We build assembly stations for a large manufacturer that reopens our supply terms every year and wants the same machine elements kept on its lines.
We need a compact double-acting air cylinder for clamping, pushing and ejecting, 20,000 a year.

1. Bore 25 mm, stroke 25 mm, +1/0.
2. Move a 15 kg payload both ways, also vertically, at 6 bar. Our own guides take all side load.
3. Speed up to 500 mm/s, set by our throttles. We limit the energy arriving at either end to 0.1 J; the cylinder must absorb that by itself.
4. Compressed air, 1 to 10 bar, ISO 8573-1 class 7:4:4; proof pressure 15 bar; -20 to +80 °C. No relubrication.
5. With the rod in, at most 80 mm from rear mounting face to rod face. Section at most 45 mm wide and 48 mm deep, shipping closures included. At most 300 g.
6. Mounting at either end by four M5 screws on a 26 mm square, or by M4 screws right through. The rear face also locates on a 6 mm pin, 4 mm deep.
7. Rod end with a female M5 thread, at least 8 mm of it usable, and a hold for a 9 mm spanner.
8. Two M5 air ports on one side, closed against dirt in transit and opened without tools. A type label on the same side.
9. Our magnetic switches must fit on at least two other sides and sense both ends of stroke. Their T-slot is 5.4 mm at the mouth, 6.5 mm inside and 4.8 mm deep, with 1.6 mm lips.
10. Other strokes of this bore will follow, and should need few new pieces. Bought items should be available from more than one maker.

## Design

**What the loads come to**

1. **Force.** The bore has 491 mm², so 6 bar gives 0.6 × 491 = 295 N out. A 10 mm rod leaves 412 mm² in front, or 247 N in. The payload weighs 15 × 9.81 = 147 N: 50% of the push and 60% of the pull. The rest accelerates the load and overcomes the seals.

2. **Worst cases.** At 10 bar the push is 491 N. At 15 bar each cap is pushed off with 1.5 × 491 = 736 N. The blow at an end stop is estimated to peak higher, near 1.9 kN. An energy of 0.1 J allows 0.75 kg at 500 mm/s (0.094 J) or 15 kg at 115 mm/s (0.099 J). Full payload and full speed together need an outside shock absorber.

**Closing the body where it is also mounted**

3. **Hollow corner screws.** The 26 mm square sets the corners. Separate M4 closing screws, 5 mm further out each way, would need a section of 2 × (13 + 5 + 3.5 + 0.5) = 44 mm. That leaves 1 mm to the limit and doubles the holes in each cap. Instead, four hollow M8 x 1 screws at each end hold the cap and carry the M5 mounting thread inside. An M4 screw passes through the same thread. The body stays 40 mm square, and its R7 corners are centred on the screws.

4. **Screw strength.** Between the M8 x 1 root (6.77 mm) and the M5 thread, 16.4 mm² remains. Proof pressure puts 736 / 4 = 184 N on each screw; the end blow puts 1,900 / 4 = 475 N on it, or 29 MPa before tightening. Cold-headed 23MnB4 steel, tempered to class 8.8, yields at 640 MPa. What tightening and the M5 mounting screws add is still to be worked out, and a torque set for each. The socket takes an 8 mm twelve-point key, because an M4 head must pass through it.

5. **Ports in the caps.** A cap held inside the bore by a retaining ring would need fewer screws, but the ports would then be drilled in every length of barrel. With ports, bush and seals in the caps, a new stroke changes only barrel, rod and label print.

**A barrel that is mostly profile**

6. **Extrusion.** 6063-T6 is extruded with its three switch slots, port strip and corner channels, then sawn and machined. The slot floor is 2.7 mm from the bore. Behind the lead-ins, the thinnest wall round the bore is 1.9 mm, at the M8 threads; taken all round, it sees 1.5 × 25 / (2 × 1.9) = 10 MPa at proof. The bore is honed, hard anodised and polished to Ra 0.4.

7. **Caps.** Both are cut from a solid 6061-T6 profile with the same outline. Die casting would suit the volume, but pores opened by machining could leak at the seal seats. Each spigot carries a 23 x 1.2 O-ring, squeezed (1.2 - 0.9) / 1.2 = 25% at nominal size and about 23% at mid-tolerance. Its groove starts 1.1 mm in, behind the bore's lead-in. That lead-in opens to 25.8 mm, wider than the fitted O-ring and the piston lips, both 25.6 mm.

**Nine millimetres of piston**

8. **Two like halves.** A solid piston with separate seals, wear ring and magnet needs a groove wall beside each. Two identical 6061-T6 discs, back to back, trap the magnet and guide ring between them. Nitrile vulcanised onto each disc forms the lip and the end buffers. Over both buffers the piston is 9 mm long.

9. **Metal clamping path.** The hubs touch, so the M6 nut's force passes through metal. At 4 N m it gives about 4 / (0.2 × 0.006) = 3.3 kN, more than the 412 N pull at 10 bar or the 1.9 kN end blow. A 6 x 1.2 O-ring in the vee between the hubs stops leakage along the rod.

10. **Rubber stops.** Adjustable air cushions would add needle screws and length; 0.1 J does not call for them. Four arcs on each half land on a flat face 2.6 mm inside the barrel. That face is dished 0.8 mm into the spigot, which saves 1.6 mm of length over both ends. Gaps between the arcs let air reach the whole piston from rest.

11. **Length.** Travel 25.3 + piston 9 + two stops of 2.6 gives a 39.5 mm barrel. Two 12.5 mm caps make 64.5 mm, and the rod stands 5.5 mm ahead: 70 mm.

**Guiding and sealing the rod**

12. **Bearings.** The 303 stainless rod is ground to 10 f8. It runs in a PTFE-lined bush, 10 x 12 x 8, and on the acetal guide ring in the bore. With the rod out, these supports are only 8.9 mm apart between centres, while the rod face is 41.6 mm beyond the bush's centre. A side load of 10 N there puts 47 N on the guide ring, so the outside guide is essential.

13. **Rod seal.** One polyurethane piece seals and wipes. It snaps into a closed groove, so no retainer is needed.

14. **Air paths.** The rear port opens into the recess that clears the piston nut. The front port feeds a 3 mm wide flute behind the bush, with 3.7 mm² of section. At 500 mm/s the air there moves at 412 / 3.7 × 0.5 = 56 m/s, far below the speed of sound.

**Sensing**

15. The magnet's rim is 5.7 mm from the slot floors, with only aluminium, plastic and air between. The field there is estimated at 5 mT, still to be tested with the switches.

**Making**

- Barrel: extrude, saw, face, bore, tap, hone, anodise, polish.
- Caps: saw from profile, turn the running diameters in one chucking, mill, drill, tap, anodise.
- Screws: cold head, pierce, roll, tap, temper, plate.
- Rod: turn, mill flats, grind centreless. Discs: turn, then prime for the rubber.
- Guide ring, rod seal and polyethylene port plugs: injection mould. Piston seals: mould onto the discs.
- Label: die-cut polyester film.
- Bought: bush, magnet, O-rings, M6 washer and nut; for vertical work also an M5 pilot-operated check valve.

**Assembly and service**

1. Press the bush into the front cap, its joint opposite the flute. Push the greased rod seal in through a funnel. Fit both cap O-rings.
2. On the rod's stub, stack front half, magnet with glue, guide ring, O-ring, rear half, washer and nut. Tighten to 4 N m with thread lock.
3. Screw the rear cap to the barrel, grease the bore and slide in the piston.
4. Pass the front cap over the rod on a thimble, so the flats cannot cut the seal. Fit its screws, stroke the rod to centre the cap, and tighten crosswise.
5. Test for leaks, stroke and switching; then fit label and plugs. For vertical work, pack the check valve with a note that shows its port and calls for the prop.

For service, first prop any vertical payload and let out the air that its check valve traps. The four front screws then come out with a key, which breaks their medium thread lock. The cylinder has no cables or hoses of its own.

**Check against the brief**

1. Bore: met, 25 H9. Stroke: not yet met in the worst case. It is 25.3 mm nominal. With ±0.05 on three metal lengths and ±0.15 on each moulded half, the unloaded stroke is 25.07 to 25.53 by root-sum-square, but 24.85 if all errors add up, which is too short. The barrel must grow by 0.2 mm, for 25.05 to 25.95. That leaves only 0.05 mm for the buffers' give under load, which is to be measured; if it is more, the moulded halves need a closer tolerance.
2. Payload: met on theoretical force, 295 N out and 247 N in against 147 N; friction to be tested.
3. Speed and 0.1 J: to be tested. The blow is estimated to peak near 1.9 kN.
4. Pressure, temperature and grease life: to be tested, on air of class 7:4:4. Its dew point may be as high as +3 °C, so water can freeze in a colder cylinder; the buyer must be asked for drier air there. Barrel stress at proof is low, 10 MPa against a yield of about 170 MPa.
5. Size: met as shipped, 70 mm long and 40 x 42.8 mm with plugs. For vertical work, the check valve stands out beyond the 48 mm once it is fitted; this miss stays open until the buyer has agreed to the extra depth. Mass: estimated at 250 to 265 g; to be weighed.
6. Mounting by M5 screws, and the pin: met, with four M5 threads on the 26 mm square at each end and a 6 H9 hole 4 mm deep. M4 screws right through: to be tested. They have only 0.1 mm a side in the 4.2 mm thread core, so the hollow screws at both ends must line up well. The general ±0.2 mm does not ensure that: the barrel's M8 threads need a position tolerance, and the M5 thread in each screw a coaxiality tolerance.
7. Rod end: met, 10 mm of M5 thread and 9 mm flats.
8. Ports and label: met. The plugs close both ports and have pull tabs; their grip in transit is to be tested.
9. Switches: slots on three sides; switching to be tested.
10. Other strokes: met, with new barrel, rod and label print. The magnet and the M5 check valve are the least common bought items, so a second source must be qualified for each.

Two limits remain: the short guide takes almost no side load, and the rod holds nothing once the air is dumped. A vertical payload could then fall on someone, so every cylinder for vertical work is to ship with a pilot-operated check valve, loose in its box. The valve is not in the model yet, and its type must be chosen before release. It screws straight into the port whose air carries the payload: the rear port with the rod up, the front port with the rod down. The air line to the other port pilots it open. It is not fitted before shipping, because the port depends on the mounting and the depth limit leaves only 48 - 41.5 = 6.5 mm in front of the ports. Trapped air still leaks away slowly, so the payload must be propped before anyone reaches under it. The valve's hold from -20 to +80 °C is to be tested.

design.py (build123d, millimetres) builds the pieces and their assembly, and ends with product, the parts list, where each made piece names the folder of its shop programs. Its other words: bodies: what moves as one, the first standing still; joins: how the copies of a body hold; joints: a tree, each at 0 in the pose drawn; loose: taken away before the rest moves; stops: copies that meet at the end of a range; order: each copy with the way it comes from, and how far; show: about six seconds of the product at work; in_place: wound, tied or threaded where it sits; carries: the load of its use; yearly: how many are made in a year; spec: the ratings, loads, sizes and flows of such a product; drives: what moves each axis; tools: tool points with their payload; tolerances: datums, sizes and fits that matter, by piece.

FILE: design.py
"""Compact double-acting air cylinder: 25 mm bore, 25 mm stroke, female rod thread, magnet piston, elastic buffers."""

import math

from build123d import *


# Ratings
BORE = 25
STROKE = 25
TRAVEL = STROKE + 0.3  # from stop to stop, so that the stroke holds +1/0
WORKING_BAR = 6
HIGHEST_BAR = 10
PROOF_BAR = 15

# Profile, common to barrel and caps
BODY = 40
CORNER_R = 7
BAND_W = 19
BAND_ROOT_W = 19.8
BAND_H = 1.5
BAND_R = 0.6
DIE_R = 0.4
SLOT_MOUTH = 5.4  # T-slot for type 8 proximity switches
SLOT_W = 6.5
SLOT_LIP = 1.6
SLOT_DEPTH = 4.8
SLOT_MOUTH_R, SLOT_LIP_R = 0.7, 0.25
SLOT_SIDES = (0, 90, 180)
SQUARE = 26  # UNITOP mounting pattern of the 25 mm bore: 4 x M5
EDGE = 0.25
LEAD = 0.3  # lead-in chamfer of seats, hubs and lips
BAND_Y = -(BODY / 2 + BAND_H)
CORNERS = [(x * SQUARE / 2, y * SQUARE / 2) for x, y in ((1, 1), (-1, 1), (-1, -1), (1, -1))]

# Threads
M5, M5_PITCH, M5_CORE = 5, 0.8, 4.2
M6, M6_PITCH = 6, 1
M8, M8_PITCH, M8_CORE = 8, 1, 7  # fine thread between screws and barrel
DRILL_POINT = 118

# Barrel
BARREL_L = 14.5 + STROKE
BORE_FIT = "H9"  # all fits hold after anodising
BORE_LEAD, BORE_LEAD_ANGLE = 1.1, 20  # ISO 3601-2 lead-in; its mouth is wider than the lips and the O-rings
CHANNEL_TAP = 12
CHANNEL_SINK = 8.4

# Caps; z = 0 is the face on the barrel
CAP_T = 12.5
POCKET_D = 12.9
POCKET_DEPTH = 7.4  # the heads stay under the mounting face
POCKET_OPEN = 10.6  # from here outward the pocket is open to the corner
TIP_R = 0.5
LEDGE_T = CAP_T - POCKET_DEPTH
SCREW_HOLE = 8.5
SPIGOT_D, SPIGOT_FIT = BORE - 0.05, "h8"
O_RING_BORE, O_RING_CORD = 23, 1.2
O_GROOVE_D, O_GROOVE_W = 23.2, 1.6  # 23% squeeze
O_GROOVE_Z = BORE_LEAD  # the groove begins behind the barrel's lead-in
SPIGOT_L = O_GROOVE_Z + O_GROOVE_W + 0.7
STOP_D, STOP_L = 21.3, 2.6  # the buffers land on a face that is dished into the spigot
DISH_DEPTH = SPIGOT_L - STOP_L
O_RING_Z = -O_GROOVE_Z - O_GROOVE_W / 2
PORT_FROM_FACE = 8  # M5 ports to ISO 16030
PORT_Z = CAP_T - PORT_FROM_FACE
PORT_TAP = 6
PORT_DRILL = 8
PORT_SINK = 5.4
AIRWAY_D = 2.5
FLUTE_W, FLUTE_END = 3, 5.5  # the front airway runs along the back of the bush, and opens inside the ring of buffers
SEAL_OPENING = 14.2
SEAL_COLLAR, COLLAR_EDGE = 1.6, 0.2
SEAL_GROOVE_D, SEAL_GROOVE_W = 16.2, 4.2  # the usual closed groove of a snap-in seal-wiper for a 10 mm rod
SEAL_GROOVE_FIT, SEAL_OPENING_FIT = "H9", "H10"
SEAL_FLOOR = CAP_T - SEAL_COLLAR - SEAL_GROOVE_W
ROD_HOLE = 11
BUSH_BORE, BUSH_D, BUSH_L, BUSH_FIT = 10, 12, 8, "H7"  # ISO 3547 wrapped bush and its seat
BUSH_PRESS = 0.045
BUSH_Z = 0.35 - STOP_L
# The rear cap repeats the front cap's pockets, slots and screws
RECESS_D, RECESS_FLOOR = 14, 6.5  # room for the piston nut
CENTRING_D, CENTRING_DEPTH, CENTRING_FIT = 6, 4, "H9"  # for a 6 mm centring pin
FRONT_AIRWAY = -BAND_Y - BUSH_D / 2 - 0.7
REAR_AIRWAY = -BAND_Y - RECESS_D / 2 + 1

# Collar screw; z = 0 is the underside of the head
HEAD_D, HEAD_H, HEAD_R = 12.4, 7.2, 0.5
NECK_R = 0.3
SHANK_L = 15
SHANK_THREAD = 13
SHANK_POINT = 0.6
SOCKET_AF, SOCKET_DEPTH = 8.2, 3.4  # for an 8 mm twelve-point key
SOCKET_MOUTH, SOCKET_LEAD = 10.2, 0.5
SEAT_D, SEAT_STEP = 7.4, 0.3  # takes the head of an M4 through screw
SEAT_Z = HEAD_H - SOCKET_DEPTH - 2 * SEAT_STEP
SEAT_SINK = 5.8
SCREW_TURNS = (0, 15, 5, 5)

# Piston; z = 0 is the plane between its halves
PISTON_HALF = (BARREL_L - TRAVEL) / 2 - STOP_L
MAGNET_D, MAGNET_BORE, MAGNET_T, MAGNET_EDGE = 19, 14, 2, 0.2
DISC_D, DISC_T, DISC_EDGE = 20.6, 3, 0.5
DISC_HOLE, DISC_FIT = 6, "H8"
DISC_HUB_D = MAGNET_BORE - 0.05  # the hubs touch, so the nut's force passes through metal only
DISC_STEP = MAGNET_T / 2 + 0.05  # the flanges stand clear of magnet and guide ring
STUB_RING_BORE, STUB_RING_CORD = 6, 1.2
VEE = 1.2  # the discs' two countersinks squeeze this O-ring by 16% against the stub and each of them
GUIDE_D, GUIDE_SLIT, GUIDE_EDGE = BORE - 0.15, 1, 0.2  # slit, so that it stays on the magnet and clear of the bore, hot or cold
GUIDE_GATE_D, GUIDE_DIMPLE_D, GUIDE_DIMPLE_DEPTH = 0.8, 2.2, 0.5  # the gate breaks off in a dimple; its longest vestige is drawn
GUIDE_MIDDLE_R = (GUIDE_D + MAGNET_D) / 4
SKIN, SKIN_BORE = 0.8, 13.6  # rubber over the disc; it ends clear of washer and rod
SKIN_Z = DISC_T + SKIN
HEEL_D, HEEL_Z = BORE - 0.4, 1.4  # the guide ring backs the heel against the pressure
LIP_D, LIP_T, LIP_LAND = BORE + 0.6, 0.85, 0.15  # drawn free, so that it presses on the bore
LIP_TIP, LIP_SETBACK = 2.7, 0.4  # the end face is set back from the sealing edge, and stays off the cap when the buffers give
BUFFERS, BUFFER_D, BUFFER_W, BUFFER_TOP, BUFFER_GAP = 4, 18.2, 2.8, 2.4, 2.5  # air passes through the gaps
WASHER_D, WASHER_BORE, WASHER_T = 12, 6.4, 1.6  # ISO 7089 M6
NUT_AF, NUT_H = 10, 5.2

# Rod; z = 0 is the shoulder on the piston
ROD_D = 9.97  # 10 f8
ROD_OUT = 5.5
NOSE_D, NOSE_L, NOSE_RAMP, NOSE_EDGE = 9.8, 4.6, 0.3, 0.15  # under size, so that a spanner's burrs clear the bush when the rod is taken out
FLATS_AF, FLATS_L = 9, 3.5
ROD_TURN = 30
ROD_SINK_D, ROD_SINK_L = 5.3, 2
ROD_TAP, ROD_DRILL = 12, 15  # M5 thread for the load
STUB_D, STUB_L, STUB_POINT = 5.97, 14, 0.7  # the major diameter of M6 6g, which slips through the discs
STUB_PLAIN = 2 * DISC_T  # centres the discs and carries their O-ring

# Rod seal; z = 0 is the floor of its groove
SEAL_H = 6
SEAL_FACE = 5.5
WIPER_D, WIPER_FOOT_D = 11.2, 12
SEAL_GRIP, WIPER_GRIP = 0.2, 0.15  # the lips are drawn free, this far into rod and groove
SEAL_LEG, SEAL_CUP, SEAL_LIP_Z = 1, 2.2, 0.5  # the cup faces the pressure
SEAL_LAND, SEAL_NIB, SEAL_RELIEF, SEAL_DRAFT = 0.5, 0.2, 0.2, 0.05

# Port plug; z = 0 is the underside of the head
PLUG_D, PLUG_T = 9, 1.3
TAB_W, TAB_L, TAB_T, TAB_WEDGE = 5, 17, 0.8, 3.5
TAB_LIFT = 0.2
STEM_D, STEM_L, STEM_BORE, STEM_DRAFT = 4, 4, 2.2, 0.05
RIBS, RIB_D, RIB_W, RIB_L = 3, 4.5, 0.7, 2.5  # the crests of the M5 thread bite 0.15 into each rib
DIMPLE_D, DIMPLE_DEPTH, PIP_D = 2.4, 0.2, 0.9
PLUG_TURNS = {"front": -83, "rear": 49}

# Label: the blank film, without its print
LABEL_W, LABEL_L, LABEL_T, LABEL_R = 17.5, 20, 0.1, 1
LABEL_Z = 23.5

# Heights above the rear face, rod retracted
BARREL_Z = CAP_T
FRONT_Z = BARREL_Z + BARREL_L
TOP_Z = FRONT_Z + CAP_T
MIDDLE_Z = TOP_Z / 2
PISTON_Z = BARREL_Z + STOP_L + PISTON_HALF
SHOULDER_Z = PISTON_Z + DISC_T
ROD_FACE_Z = TOP_Z + ROD_OUT
ROD_L = ROD_FACE_Z - SHOULDER_Z
PORT_HEIGHTS = {"front": TOP_Z - PORT_FROM_FACE, "rear": PORT_FROM_FACE}


def point_length(d):
    """Length of a drill's point."""
    return d / 2 / math.tan(math.radians(DRILL_POINT / 2))


def half_section(*points):
    """A sketch of (radius, height) points, to revolve about Z."""
    with BuildSketch(Plane.XZ) as section:
        with BuildLine():
            Polyline(*points, close=True)
        make_face()
    return section.sketch


def drilling(d, depth):
    """Half section of a drilled hole that goes down from z = 0."""
    return half_section((0, 0), (d / 2, 0), (d / 2, -depth), (0, -depth - point_length(d)))


def body_outline():
    """The rounded square with the port band."""
    with BuildSketch() as outline:
        RectangleRounded(BODY, BODY, CORNER_R)
        Polygon((-BAND_ROOT_W / 2, -BODY / 2), (-BAND_W / 2, BAND_Y), (BAND_W / 2, BAND_Y), (BAND_ROOT_W / 2, -BODY / 2), align=None)
        fillet(outline.vertices().group_by(Axis.Y)[0], BAND_R)
        fillet([v for v in outline.vertices() if abs(abs(v.X) - BAND_ROOT_W / 2) < 1e-6], DIE_R)
    return outline.sketch


def sensor_slots():
    """The three T-slots, with rounded lips."""
    face, under_lip = BODY / 2, BODY / 2 - SLOT_LIP
    side = [(face - SLOT_DEPTH, SLOT_W / 2), (under_lip, SLOT_W / 2), (under_lip, SLOT_MOUTH / 2), (face, SLOT_MOUTH / 2), (face, SLOT_W), (face + 1, SLOT_W)]
    with BuildSketch() as slot:
        Polygon(*[(x, -y) for x, y in side], *reversed(side), align=None)
        fillet(slot.vertices().group_by(Axis.X)[0], DIE_R)
        fillet(slot.vertices().group_by(Axis.X)[-2].sort_by(Axis.Y)[1:3], SLOT_MOUTH_R)
        fillet([v for v in slot.vertices() if abs(v.X - under_lip) < 1e-6], SLOT_LIP_R)
    with BuildSketch() as slots:
        for angle in SLOT_SIDES:
            add(slot.sketch, rotation=angle)
    return slots.sketch


def cap_face():
    """The cap's outer face: the outline less the four open screw pockets."""
    with BuildSketch() as face:
        add(body_outline())
        with Locations(*CORNERS):
            Circle(POCKET_D / 2, mode=Mode.SUBTRACT)
        with GridLocations(2 * POCKET_OPEN + BODY, 2 * POCKET_OPEN + BODY, 2, 2):
            Rectangle(BODY, BODY, mode=Mode.SUBTRACT)
        tips = [v for v in face.vertices() if abs(min(abs(v.X), abs(v.Y)) - POCKET_OPEN) < 1e-6]
        fillet([v for v in tips if v.Y > 0.01 - BODY / 2], TIP_R)
    return face.sketch


def make_barrel():
    lead = BORE_LEAD * math.tan(math.radians(BORE_LEAD_ANGLE))
    with BuildPart() as barrel:
        extrude(body_outline(), BARREL_L)
        chamfer(barrel.edges().group_by(Axis.Z)[0] + barrel.edges().group_by(Axis.Z)[-1], EDGE)
        extrude(sensor_slots(), BARREL_L, mode=Mode.SUBTRACT)
        r = BORE / 2
        revolve(half_section((0, 0), (r + lead, 0), (r, BORE_LEAD), (r, BARREL_L - BORE_LEAD), (r + lead, BARREL_L), (0, BARREL_L)), Axis.Z, mode=Mode.SUBTRACT)
        # Corner channels, open for through screws and tapped from both ends
        with Locations(*CORNERS):
            Hole(M8_CORE / 2)
        with Locations(Plane.XY.offset(BARREL_L), Plane.XY.reverse()), Locations(*CORNERS):
            CounterSinkHole(M8 / 2, CHANNEL_SINK / 2, CHANNEL_TAP, 90)
    return barrel.part


def cap_blank(airway_depth):
    """What both caps share: pockets, slots, screw holes, the spigot with its O-ring groove and stop face, and the port."""
    with BuildPart() as port:
        revolve(drilling(M5_CORE, PORT_DRILL), Axis.Z)
        revolve(drilling(AIRWAY_D, airway_depth), Axis.Z)
        revolve(half_section((0, 0), (PORT_SINK / 2, 0), (M5 / 2, (M5 - PORT_SINK) / 2), (M5 / 2, -PORT_TAP), (0, -PORT_TAP)), Axis.Z)
    with BuildPart() as cap:
        extrude(body_outline(), LEDGE_T)
        extrude(Plane.XY.offset(LEDGE_T) * cap_face(), POCKET_DEPTH)
        chamfer(cap.edges().group_by(Axis.Z)[-1], EDGE)
        extrude(sensor_slots(), CAP_T, mode=Mode.SUBTRACT)
        with Locations(Plane.XY.offset(LEDGE_T)), Locations(*CORNERS):
            CounterSinkHole(SCREW_HOLE / 2, SCREW_HOLE / 2 + LEAD, counter_sink_angle=90)
        root, rim, stop = O_GROOVE_D / 2, SPIGOT_D / 2, STOP_D / 2
        revolve(half_section((0, 0), (rim, 0), (rim, -O_GROOVE_Z), (root, -O_GROOVE_Z), (root, -O_GROOVE_Z - O_GROOVE_W), (rim, -O_GROOVE_Z - O_GROOVE_W),
                             (rim, EDGE - SPIGOT_L), (rim - EDGE, -SPIGOT_L), (stop + DISH_DEPTH, -SPIGOT_L), (stop, -STOP_L), (0, -STOP_L)), Axis.Z)
        with Locations(Plane((0, BAND_Y, PORT_Z), z_dir=(0, -1, 0))):
            add(port.part, mode=Mode.SUBTRACT)
    return cap.part


def make_front_cap():
    seat, hole, groove, opening = BUSH_D / 2, ROD_HOLE / 2, SEAL_GROOVE_D / 2, SEAL_OPENING / 2
    ledge = CAP_T - SEAL_COLLAR
    with BuildPart() as cap:
        add(cap_blank(FRONT_AIRWAY))
        # Bush seat, shoulder, seal groove and opening
        revolve(half_section((0, -STOP_L), (seat + LEAD, -STOP_L), (seat, LEAD - STOP_L), (seat, BUSH_Z + BUSH_L), (hole, BUSH_Z + BUSH_L),
                             (hole, SEAL_FLOOR), (groove, SEAL_FLOOR), (groove, ledge), (opening + COLLAR_EDGE, ledge), (opening, ledge + COLLAR_EDGE),
                             (opening, CAP_T - EDGE), (opening + EDGE, CAP_T), (0, CAP_T)), Axis.Z, mode=Mode.SUBTRACT)
        # Air flute in the wall of the bush seat
        with BuildSketch(Plane.XY.offset(FLUTE_END)):
            SlotCenterPoint((0, -seat / 2), (0, -seat), FLUTE_W)
        extrude(amount=-FLUTE_END - SPIGOT_L, mode=Mode.SUBTRACT)
    return cap.part


def make_rear_cap():
    with BuildPart() as cap:
        add(cap_blank(REAR_AIRWAY))
        with Locations(Plane.XY.reverse().offset(STOP_L)):
            CounterSinkHole(RECESS_D / 2, RECESS_D / 2 + LEAD, STOP_L + RECESS_FLOOR, 90)
        with Locations((0, 0, CAP_T)):
            CounterSinkHole(CENTRING_D / 2, CENTRING_D / 2 + LEAD, CENTRING_DEPTH, 90)
    return cap.part


def socket_star():
    """Twelve points: two hexagons, 30 degrees apart."""
    with BuildSketch() as star:
        for angle in (0, 30):
            RegularPolygon(SOCKET_AF / 2, 6, major_radius=False, rotation=angle)
    return star.sketch


def socket_floor():
    """(radius, height) from the socket's mouth down to the countersink of the M5 thread."""
    floor = HEAD_H - SOCKET_DEPTH
    return [(SOCKET_MOUTH / 2, HEAD_H), (SOCKET_AF / 2, HEAD_H - SOCKET_LEAD), (SOCKET_AF / 2, floor),
            (SEAT_D / 2, floor - SEAT_STEP), (SEAT_D / 2, SEAT_Z), (SEAT_SINK / 2, SEAT_Z)]


def make_collar_screw():
    with BuildPart() as screw:
        Cylinder(HEAD_D / 2, HEAD_H, align=(Align.CENTER, Align.CENTER, Align.MIN))
        fillet(screw.edges().filter_by(GeomType.CIRCLE), HEAD_R)
        Cylinder(M8 / 2, SHANK_L, align=(Align.CENTER, Align.CENTER, Align.MAX))
        chamfer(screw.edges().sort_by(Axis.Z)[0], SHANK_POINT)
        fillet(screw.edges().filter_by(GeomType.CIRCLE).filter_by_position(Axis.Z, 0, 0).sort_by(SortBy.RADIUS)[0], NECK_R)
        revolve(half_section((0, HEAD_H), *socket_floor(), (M5 / 2, SEAT_Z - (SEAT_SINK - M5) / 2), (M5 / 2, -SHANK_L), (0, -SHANK_L)), Axis.Z, mode=Mode.SUBTRACT)
        extrude(Plane.XY.offset(HEAD_H) * socket_star(), -SOCKET_DEPTH, mode=Mode.SUBTRACT)
    return screw.part


def make_piston_rod():
    r, nose, stub, sink = ROD_D / 2, NOSE_D / 2, STUB_D / 2, ROD_SINK_D / 2
    with BuildPart() as rod:
        revolve(half_section((0, -STUB_L), (stub - STUB_POINT, -STUB_L), (stub, STUB_POINT - STUB_L), (stub, 0), (r - LEAD, 0), (r, LEAD),
                             (r, ROD_L - NOSE_L - NOSE_RAMP), (nose, ROD_L - NOSE_L), (nose, ROD_L - NOSE_EDGE), (nose - NOSE_EDGE, ROD_L), (0, ROD_L)), Axis.Z)
        # Countersink, counterbore and M5 thread
        revolve(half_section((0, ROD_L), (sink + LEAD, ROD_L), (sink, ROD_L - LEAD), (sink, ROD_L - ROD_SINK_L), (M5 / 2, ROD_L - ROD_SINK_L - point_length(ROD_SINK_D - M5)),
                             (M5 / 2, ROD_L - ROD_TAP), (0, ROD_L - ROD_TAP)), Axis.Z, mode=Mode.SUBTRACT)
        revolve(Pos(Z=ROD_L) * drilling(M5_CORE, ROD_DRILL), Axis.Z, mode=Mode.SUBTRACT)
        with BuildSketch(Plane.XY.offset(ROD_L)):
            with GridLocations(FLATS_AF + ROD_D, 0, 2, 1):
                Rectangle(ROD_D, ROD_D)
        extrude(amount=-FLATS_L, mode=Mode.SUBTRACT)
    return rod.part


def make_piston_disc():
    hole, hub, rim = DISC_HOLE / 2, DISC_HUB_D / 2, DISC_D / 2
    with BuildPart() as disc:
        revolve(half_section((hole, VEE), (hole + VEE, 0), (hub - LEAD, 0), (hub, LEAD), (hub, DISC_STEP), (rim, DISC_STEP),
                             (rim, DISC_T - DISC_EDGE), (rim - DISC_EDGE, DISC_T), (hole + LEAD, DISC_T), (hole, DISC_T - LEAD)), Axis.Z)
    return disc.part


def piston_seal_sides():
    """The piston seal's half section in three runs: toward the guide ring and the bore, toward the air, and on the disc."""
    rim, heel, lip, cup = DISC_D / 2, HEEL_D / 2, LIP_D / 2, DISC_STEP + SKIN
    inner = [(heel, DISC_STEP), (heel, HEEL_Z), (lip, LIP_TIP - LEAD - LIP_LAND), (lip, LIP_TIP - LEAD), (lip - LIP_SETBACK, LIP_TIP)]
    outer = [(lip - LIP_T, LIP_TIP), (heel - SKIN, cup), (rim + SKIN, cup), (rim + SKIN / 2, SKIN_Z), (SKIN_BORE / 2 + EDGE, SKIN_Z)]
    bonded = [(SKIN_BORE / 2, DISC_T), (rim - DISC_EDGE, DISC_T), (rim, DISC_T - DISC_EDGE), (rim, DISC_STEP)]
    return inner, outer, bonded


def piston_buffers():
    """The arcs that strike the cap."""
    r, foot, top = BUFFER_D / 2, BUFFER_W / 2, BUFFER_TOP / 2
    with BuildPart() as buffers:
        revolve(half_section((r - foot, SKIN_Z), (r + foot, SKIN_Z), (r + top, PISTON_HALF), (r - top, PISTON_HALF)), Axis.Z)
        with PolarLocations(r, BUFFERS):
            Box(2 * BUFFER_W, BUFFER_GAP, 2 * PISTON_HALF, mode=Mode.SUBTRACT)
    return buffers.part


def make_piston_seal():
    inner, outer, bonded = piston_seal_sides()
    with BuildPart() as seal:
        revolve(half_section(*inner, *outer, *bonded), Axis.Z)
        add(piston_buffers())
    return seal.part


def make_guide_ring():
    with BuildPart() as dimple:
        revolve(half_section((GUIDE_GATE_D / 2, MAGNET_T), (GUIDE_GATE_D / 2, MAGNET_T - GUIDE_DIMPLE_DEPTH), (GUIDE_DIMPLE_D / 2, MAGNET_T)), Axis.Z)
    with BuildPart() as ring:
        add(plain_ring(GUIDE_D, MAGNET_D, MAGNET_T))
        chamfer(ring.edges().filter_by(GeomType.CIRCLE).group_by(SortBy.RADIUS)[-1], GUIDE_EDGE)
        Box(GUIDE_D, GUIDE_SLIT, MAGNET_T, align=(Align.MIN, Align.CENTER, Align.MIN), mode=Mode.SUBTRACT)
        # Dimple round the gate, opposite the slit
        with Locations((-GUIDE_MIDDLE_R, 0)):
            add(dimple.part, mode=Mode.SUBTRACT)
    return ring.part


def rod_seal_sides():
    """The rod seal's half section in two runs: outside from the foot to the wiper's edge, then down the bore and back through the cup."""
    groove, neck, rod = SEAL_GROOVE_D / 2, SEAL_OPENING / 2, BUSH_BORE / 2
    outer_lip, inner_lip, wiper, relief = groove + SEAL_GRIP, rod - SEAL_GRIP, rod - WIPER_GRIP, rod + SEAL_RELIEF
    outside = [(outer_lip, SEAL_NIB), (outer_lip, SEAL_NIB + SEAL_LAND), (groove, SEAL_CUP), (groove - SEAL_DRAFT, SEAL_GROOVE_W), (neck, SEAL_GROOVE_W),
               (neck - SEAL_DRAFT, SEAL_FACE), (WIPER_FOOT_D / 2, SEAL_FACE), (WIPER_D / 2, SEAL_H), (wiper, SEAL_H)]
    inside = [(wiper, SEAL_H - SEAL_LAND), (relief, SEAL_GROOVE_W), (relief, SEAL_CUP + SEAL_LAND), (inner_lip, SEAL_LIP_Z + SEAL_LAND), (inner_lip + SEAL_NIB, SEAL_LIP_Z),
              (inner_lip + SEAL_LEG, SEAL_LIP_Z), (relief + SEAL_LEG, SEAL_CUP), (groove - SEAL_LEG, SEAL_CUP), (outer_lip - SEAL_LEG, 0), (outer_lip - SEAL_NIB, 0)]
    return outside, inside


def make_rod_seal():
    outside, inside = rod_seal_sides()
    with BuildPart() as seal:
        revolve(half_section(*outside, *inside), Axis.Z)
    return seal.part


def make_port_plug():
    with BuildPart() as plug:
        Cylinder(PLUG_D / 2, PLUG_T, align=(Align.CENTER, Align.CENTER, Align.MIN))
        fillet(plug.edges().sort_by(Axis.Z)[-1], EDGE)
        # Pull tab with a wedge for the fingers
        with BuildSketch(Plane.XZ):
            Polygon((0, TAB_LIFT), (TAB_L, TAB_LIFT), (TAB_L, PLUG_T), (TAB_L - TAB_WEDGE, TAB_LIFT + TAB_T), (0, TAB_LIFT + TAB_T), align=None)
        extrude(amount=TAB_W / 2, both=True)
        # Hollow stem that enters the core of the M5 port; the thread bites into its soft ribs
        bore, core, mid_wall = STEM_BORE / 2, STEM_D / 2, (STEM_BORE + STEM_D) / 4
        revolve(half_section((bore - STEM_DRAFT, 0), (core, 0), (core - STEM_DRAFT, -STEM_L), (bore, -STEM_L)), Axis.Z)
        with BuildPart(mode=Mode.PRIVATE) as ribs:
            revolve(half_section((mid_wall, 0), (RIB_D / 2, 0), (RIB_D / 2, -RIB_L), (mid_wall, -STEM_L)), Axis.Z)
            with BuildSketch():
                with PolarLocations(core, RIBS):
                    Rectangle(core, RIB_W)
            extrude(amount=-STEM_L, mode=Mode.INTERSECT)
        add(ribs.part)
        # Dimple round the gate
        revolve(half_section((PIP_D / 2, PLUG_T), (PIP_D / 2, PLUG_T - DIMPLE_DEPTH), (DIMPLE_D / 2, PLUG_T)), Axis.Z, mode=Mode.SUBTRACT)
    return plug.part


def make_label():
    with BuildPart() as label:
        with BuildSketch():
            RectangleRounded(LABEL_W, LABEL_L, LABEL_R)
        extrude(amount=LABEL_T)
    return label.part


def plain_ring(outside, bore, height):
    with BuildPart() as ring:
        with BuildSketch():
            Circle(outside / 2)
            Circle(bore / 2, mode=Mode.SUBTRACT)
        extrude(amount=height)
    return ring.part


def make_rod_bush():
    with BuildPart() as bush:
        add(plain_ring(BUSH_D + BUSH_PRESS, BUSH_BORE, BUSH_L))
        chamfer(bush.edges().filter_by(GeomType.CIRCLE), EDGE)
    return bush.part


def make_magnet_ring():
    with BuildPart() as magnet:
        add(plain_ring(MAGNET_D, MAGNET_BORE, MAGNET_T))
        chamfer(magnet.edges().filter_by(GeomType.CIRCLE), MAGNET_EDGE)
    return magnet.part


def make_piston_washer():
    return plain_ring(WASHER_D, WASHER_BORE, WASHER_T)


def make_piston_nut():
    flat, corner = NUT_AF / 2, NUT_AF / math.sqrt(3)
    bevel = (corner - flat) * math.tan(math.radians(30))
    with BuildPart() as nut:
        with BuildSketch():
            RegularPolygon(corner, 6)
        extrude(amount=NUT_H)
        revolve(half_section((M6 / 2, 0), (flat, 0), (corner, bevel), (corner, NUT_H - bevel), (flat, NUT_H), (M6 / 2, NUT_H)), Axis.Z, mode=Mode.INTERSECT)
    return nut.part


def make_cap_o_ring():
    """As fitted: stretched onto the spigot, and drawn into groove and bore alike."""
    with BuildPart() as ring:
        Torus((O_GROOVE_D + BORE) / 4, O_RING_CORD / 2)
    return ring.part


def make_piston_o_ring():
    """As fitted: drawn alike into the stub and both flanks of the vee."""
    depth = VEE + (DISC_HOLE - STUB_D) / 2
    with BuildPart() as ring:
        Torus(STUB_D / 2 + depth * math.tan(math.radians(45 / 2)), STUB_RING_CORD / 2)
    return ring.part


if __name__ == "__main__":
    screw, disc, piston_seal, o_ring, plug = make_collar_screw(), make_piston_disc(), make_piston_seal(), make_cap_o_ring(), make_port_plug()
    front = Location((0, 0, FRONT_Z))
    rear = Location((0, 0, BARREL_Z), (0, 180, 0))
    front_half = Location((0, 0, PISTON_Z))
    rear_half = Location((0, 0, PISTON_Z), (0, 180, 0))
    seats = [Location((x, y, LEDGE_T), (0, 0, turn)) for (x, y), turn in zip(CORNERS, SCREW_TURNS)]
    ports = {end: Location((0, BAND_Y, z), (90, 0, PLUG_TURNS[end])) for end, z in PORT_HEIGHTS.items()}
    assembly = Compound(children=[
        Location((0, 0, BARREL_Z)) * make_barrel(),  # Barrel-1
        front * make_front_cap(),  # Front cap-1
        rear * make_rear_cap(),  # Rear cap-1
        *[cap * seat * screw for cap in (front, rear) for seat in seats],  # Collar screw
        *[cap * Location((0, 0, O_RING_Z)) * o_ring for cap in (front, rear)],  # Cap O-ring
        front * Location((0, 0, BUSH_Z)) * make_rod_bush(),  # Rod bush-1
        front * Location((0, 0, SEAL_FLOOR)) * make_rod_seal(),  # Rod seal-1
        Location((0, 0, SHOULDER_Z), (0, 0, ROD_TURN)) * make_piston_rod(),  # Piston rod-1
        *[half * disc for half in (front_half, rear_half)],  # Piston disc
        *[half * piston_seal for half in (front_half, rear_half)],  # Piston seal
        Location((0, 0, PISTON_Z - MAGNET_T / 2)) * make_magnet_ring(),  # Magnet ring-1
        Location((0, 0, PISTON_Z - MAGNET_T / 2)) * make_guide_ring(),  # Guide ring-1
        front_half * make_piston_o_ring(),  # Piston O-ring-1
        rear_half * Location((0, 0, DISC_T)) * make_piston_washer(),  # Piston washer-1
        rear_half * Location((0, 0, DISC_T + WASHER_T)) * make_piston_nut(),  # Piston nut-1
        *[port * plug for port in ports.values()],  # Port plug
        Location((0, BAND_Y, LABEL_Z), (90, 0, 0)) * make_label(),  # Label-1
    ])


def thread(male, d, pitch, start, end):
    return {"male": male, "d": d, "pitch": pitch, "from": list(start), "to": list(end)}


def push(bar):
    """Theoretical force on the full piston, in newtons."""
    return round(bar / 10 * math.pi * BORE**2 / 4)


UP, DOWN, OUT = [0, 0, 1], [0, 0, -1], [0, -1, 0]
PORT_THREAD = thread(False, M5, M5_PITCH, (0, BAND_Y, PORT_Z), (0, BAND_Y + PORT_TAP, PORT_Z))
SPIGOT_LAND = [SPIGOT_D / 2, 0, (EDGE - SPIGOT_L - O_GROOVE_Z - O_GROOVE_W) / 2]
JOINT_FACE = [0, -BODY / 2 + 3, 0]
CAP_DATUMS = [JOINT_FACE, SPIGOT_LAND, [BAND_W / 3, BAND_Y, CAP_T / 2]]
SPIGOT_FITS = [{"at": SPIGOT_LAND, "size": SPIGOT_FIT}, {"at": [O_GROOVE_D / 2, 0, O_RING_Z], "size": SPIGOT_FIT, "ra": 0.8}]
STROKE_PLACE = 0.05  # of each metal face that sets the stroke
STOP_FACE = {"at": [BUFFER_D / 2, 0, -STOP_L], "place": STROKE_PLACE}
PLUG_PULL = 12
UNPLUGGED = {"front plug": PLUG_PULL, "rear plug": PLUG_PULL}

# Supply: compressed air, 1 to 10 bar, from an outside 5/2 valve. The rear port extends the rod, the front port retracts it.
product = {
    "name": "Compact double-acting pneumatic cylinder 25 x 25",
    "yearly": 20000,
    "pieces": {
        "Barrel": {"folder": "barrel", "material": "aluminium 6063-T6", "finish": "anodised aluminium",
                   "threads": [thread(False, M8, M8_PITCH, (x, y, a), (x, y, b)) for x, y in CORNERS for a, b in ((0, CHANNEL_TAP), (BARREL_L, BARREL_L - CHANNEL_TAP))]},
        "Front cap": {"folder": "front_cap", "material": "aluminium 6061-T6", "finish": "anodised aluminium", "threads": [PORT_THREAD]},
        "Rear cap": {"folder": "rear_cap", "material": "aluminium 6061-T6", "finish": "anodised aluminium", "threads": [PORT_THREAD]},
        "Collar screw": {"folder": "collar_screw", "material": "bolt steel 23MnB4", "finish": "zinc steel",
                         "threads": [thread(True, M8, M8_PITCH, (0, 0, -SHANK_L), (0, 0, SHANK_THREAD - SHANK_L)), thread(False, M5, M5_PITCH, (0, 0, SEAT_Z), (0, 0, -SHANK_L))]},
        "Piston rod": {"folder": "piston_rod", "material": "stainless steel 303", "finish": "stainless steel",
                       "threads": [thread(True, M6, M6_PITCH, (0, 0, -STUB_L), (0, 0, -STUB_PLAIN)), thread(False, M5, M5_PITCH, (0, 0, ROD_L - ROD_SINK_L), (0, 0, ROD_L - ROD_TAP))]},
        # Aluminium lets the magnet's field reach the slots
        "Piston disc": {"folder": "piston_disc", "material": "aluminium 6061-T6", "finish": "aluminium"},
        "Guide ring": {"folder": "guide_ring", "material": "acetal (POM)", "finish": "white plastic"},
        # Nitrile of 85 Shore A, and polyurethane of 94 Shore A; both are greased for life
        "Piston seal": {"folder": "piston_seal", "material": "rubber NBR", "finish": "black rubber"},
        "Rod seal": {"folder": "rod_seal", "material": "TPU", "finish": "#34202f plastic"},
        "Port plug": {"folder": "port_plug", "material": "LDPE", "finish": "#eeeeec plastic"},
        "Label": {"folder": "label", "material": "PET", "finish": "#c6cacc plastic"},
        "Rod bush": {"bought": f"plain bearing bush ISO 3547 {BUSH_BORE} x {BUSH_D} x {BUSH_L}, bronze backed, PTFE lined", "material": "phosphor bronze", "finish": "bronze", "grams": 2.1},
        "Magnet ring": {"bought": f"bonded NdFeB ring magnet {MAGNET_D} x {MAGNET_BORE} x {MAGNET_T}, axially magnetised", "finish": "blackened steel", "grams": 1.5},
        "Piston washer": {"bought": "ISO7089 M6"},
        "Piston nut": {"bought": "ISO4032 M6"},
        "Cap O-ring": {"bought": f"ORING {O_RING_BORE}x{O_RING_CORD}", "material": "rubber NBR"},
        "Piston O-ring": {"bought": f"ORING {STUB_RING_BORE}x{STUB_RING_CORD}", "material": "rubber NBR"},
    },
    "bodies": {
        "housing": ["Barrel-1", "Front cap-1", "Rear cap-1"],
        "rod": ["Piston rod-1", "Piston disc-1", "Piston disc-2", "Piston seal-1", "Piston seal-2", "Magnet ring-1", "Guide ring-1", "Piston O-ring-1",
                "Piston washer-1", "Piston nut-1"],
        "front plug": ["Port plug-1"],
        "rear plug": ["Port plug-2"],
    },
    "joins": [
        ["Rod bush-1", "Front cap-1", "press"],
        ["Rod seal-1", "Front cap-1", "snap"],
        ["Piston seal-1", "Piston disc-1", "overmould"],
        ["Piston seal-2", "Piston disc-2", "overmould"],
        ["Magnet ring-1", "Piston disc-1", "glue"],
        ["Label-1", "Barrel-1", "glue"],
        # Nut and screws hold by their threads; the glue is a medium thread lock that a key breaks for service
        ["Piston nut-1", "Piston rod-1", "glue"],
        *[[f"Collar screw-{k}", "Barrel-1", "glue"] for k in range(1, 9)],
    ],
    "joints": [
        # The round rod is driven along its axis, and is free to turn
        {"name": "stroke", "type": "turn-slide", "on": "housing", "moves": "rod", "at": [0, 0, ROD_FACE_Z], "axis": UP, "range": {"slide": [0, TRAVEL]}},
        # The shipping plugs only stick in the ports, and are pulled before use
        *[{"name": f"{end} plug", "type": "slide", "on": "housing", "moves": f"{end} plug", "at": [0, BAND_Y, z], "axis": OUT, "range": [0, PLUG_PULL], "loose": True}
          for end, z in PORT_HEIGHTS.items()],
    ],
    "stops": [
        {"joint": "stroke.slide", "at": 0, "between": ["Piston seal-2", "Rear cap-1"]},
        {"joint": "stroke.slide", "at": TRAVEL, "between": ["Piston seal-1", "Front cap-1"]},
    ],
    # At 6 bar: 295 N out and 247 N in. Outside throttles set the speed, so that a load meets the buffers with 0.1 J at most
    # That allows the full speed with 0.75 kg, and 115 mm/s with the full payload; more needs an outside shock absorber
    "drives": [{"joint": "stroke.slide", "by": ["Barrel-1", "Piston rod-1"], "rated": push(WORKING_BAR), "peak": push(HIGHEST_BAR), "speed": 500, "brake": False}],
    # Half of the push at 6 bar; an outside guide takes the payload's side forces
    "tools": [{"on": "Piston rod-1", "at": [0, 0, ROD_FACE_Z], "payload_kg": 15}],
    "order": [
        {"group": "front end", "steps": [
            {"put": ["Front cap-1"]},
            # The bush's butt joint goes opposite the air flute
            {"put": ["Rod bush-1"], "from": DOWN, "travel": 12},
            {"put": ["Rod seal-1"], "from": UP, "travel": 10},
            {"put": ["Cap O-ring-1"], "from": DOWN, "travel": 6}]},
        {"group": "rear end", "steps": [
            {"put": ["Rear cap-1"]},
            {"put": ["Cap O-ring-2"], "from": UP, "travel": 6}]},
        *[{"group": f"{end} half", "steps": [
            {"put": [f"Piston disc-{k}"]},
            {"put": [f"Piston seal-{k}"], "in_place": "poured"}]} for k, end in ((1, "front"), (2, "rear"))],
        {"group": "piston", "steps": [
            {"put": ["Piston rod-1"]},
            {"put": ["@front half"], "from": DOWN, "travel": 18},
            {"put": ["Magnet ring-1"], "from": DOWN, "travel": 15},
            # The slit ring springs over the magnet
            {"put": ["Guide ring-1"], "from": DOWN, "travel": 15},
            {"put": ["Piston O-ring-1"], "from": DOWN, "travel": 15},
            {"put": ["@rear half"], "from": DOWN, "travel": 18},
            {"put": ["Piston washer-1"], "from": DOWN, "travel": 12},
            # Tightened to 4 N m, with the rod held by its flats
            {"put": ["Piston nut-1"], "from": DOWN, "travel": 10}]},
        {"put": ["Barrel-1"]},
        {"put": ["@rear end"], "from": DOWN, "travel": 10},
        {"put": [f"Collar screw-{k}" for k in range(5, 9)], "from": DOWN, "travel": 25},
        {"put": ["@piston"], "from": UP, "travel": 45},
        {"put": ["@front end"], "from": UP, "travel": 25},
        {"put": [f"Collar screw-{k}" for k in range(1, 5)], "from": UP, "travel": 25},
        {"put": ["Label-1"], "from": OUT, "travel": 5},
        {"put": ["Port plug-1", "Port plug-2"], "from": OUT, "travel": 8},
    ],
    "show": [
        {"move": UNPLUGGED, "seconds": 1},
        {"move": {"stroke.slide": TRAVEL}, "seconds": 1},
        {"move": {"stroke.slide": 0}, "seconds": 1},
        {"move": {"stroke.slide": TRAVEL}, "seconds": 0.8},
        {"move": {"stroke.turn": 180}, "seconds": 1.4},
        {"move": {"stroke.slide": 0}, "seconds": 0.8},
    ],
    "carries": [{"on": ["Piston rod-1"], "newtons": push(WORKING_BAR)}],
    "tolerances": {
        # The bore is honed before anodising, and its film is polished
        "Barrel": {"general": "ISO 2768-mK", "datums": [JOINT_FACE, [BORE / 2, 0, BARREL_L / 2], [BAND_W / 3, BAND_Y, BARREL_L / 2]], "features": [
            {"at": [0, 0, BARREL_L / 2], "d": BORE, "size": BORE_FIT, "ra": 0.4},
            {"at": [*JOINT_FACE[:2], BARREL_L], "place": STROKE_PLACE}]},
        "Front cap": {"general": "ISO 2768-mK", "datums": CAP_DATUMS, "features": [
            *SPIGOT_FITS, STOP_FACE,
            {"at": [BUSH_D / 2, 0, BUSH_Z + BUSH_L / 2], "size": BUSH_FIT, "position": 0.03, "ra": 0.8},
            {"at": [SEAL_GROOVE_D / 2, 0, SEAL_FLOOR + SEAL_GROOVE_W / 2], "size": SEAL_GROOVE_FIT, "ra": 0.8},
            {"at": [SEAL_OPENING / 2, 0, CAP_T - SEAL_COLLAR / 2], "size": SEAL_OPENING_FIT}]},
        "Rear cap": {"general": "ISO 2768-mK", "datums": CAP_DATUMS, "features": [
            *SPIGOT_FITS, STOP_FACE,
            {"at": [CENTRING_D / 2, 0, CAP_T - CENTRING_DEPTH / 2], "size": CENTRING_FIT}]},
        "Piston rod": {"general": "ISO 2768-mK", "features": [{"at": [ROD_D / 2, 0, ROD_L / 2], "size": [-0.005, 0.005], "ra": 0.4},
                                                             {"at": [STUB_D / 2, 0, -DISC_T], "size": "js8", "ra": 0.8}]},
        "Guide ring": {"features": [{"at": [0, GUIDE_D / 2, MAGNET_T / 2], "size": [-0.1, 0.05]}, {"at": [0, MAGNET_D / 2, MAGNET_T / 2], "size": [-0.07, 0.07]}]},
        "Piston disc": {"general": "ISO 2768-fH", "datums": [[DISC_HUB_D / 2 - 1, 0, 0], [DISC_HOLE / 2, 0, (VEE + DISC_T) / 2]], "features": [
            {"at": [MAGNET_D / 2, 0, DISC_STEP], "place": 0.02},
            {"at": [DISC_HOLE / 2, 0, (VEE + DISC_T) / 2], "size": DISC_FIT},
            {"at": [DISC_HUB_D / 2, 0, (LEAD + DISC_STEP) / 2], "size": "js8"}]},
    },
    "spec": {
        "size": [BODY, BODY + BAND_H + PLUG_T, ROD_FACE_Z],
        "grams": 250,
        "celsius": [-20, 80],
        "mates": [["Front cap-1", "M5"], ["Rear cap-1", "M5"], ["Piston rod-1", "M5"], ["Collar screw-1", "M5"], ["Collar screw-5", "M5"]],
        "work": [{"drive": "stroke.slide", "by": "fluid", "out": "stroke.slide", "travel": STROKE, "newtons": round(0.7 * push(WORKING_BAR)), "rated": push(WORKING_BAR)}],
        "loads": [{"in": "Barrel-1", "bar": PROOF_BAR}, {"on": "Piston rod-1", "newtons": push(HIGHEST_BAR), "way": DOWN, "at": [0, 0, ROD_FACE_Z]}],
        "flows": [
            {"of": "air", "bar": HIGHEST_BAR, "in": [0, BAND_Y + STEM_L + 1, PORT_HEIGHTS["rear"]], "out": [0, BORE / 3, MIDDLE_Z],
             "open": {**UNPLUGGED, "stroke.slide": TRAVEL}, "shut": {**UNPLUGGED, "stroke.slide": 0}, "bore": 2},
            {"of": "air", "bar": HIGHEST_BAR, "in": [0, BAND_Y + STEM_L + 1, PORT_HEIGHTS["front"]], "out": [0, BORE / 3, MIDDLE_Z],
             "open": {**UNPLUGGED, "stroke.slide": 0}, "shut": {**UNPLUGGED, "stroke.slide": TRAVEL}, "bore": 2},
        ],
    },
}
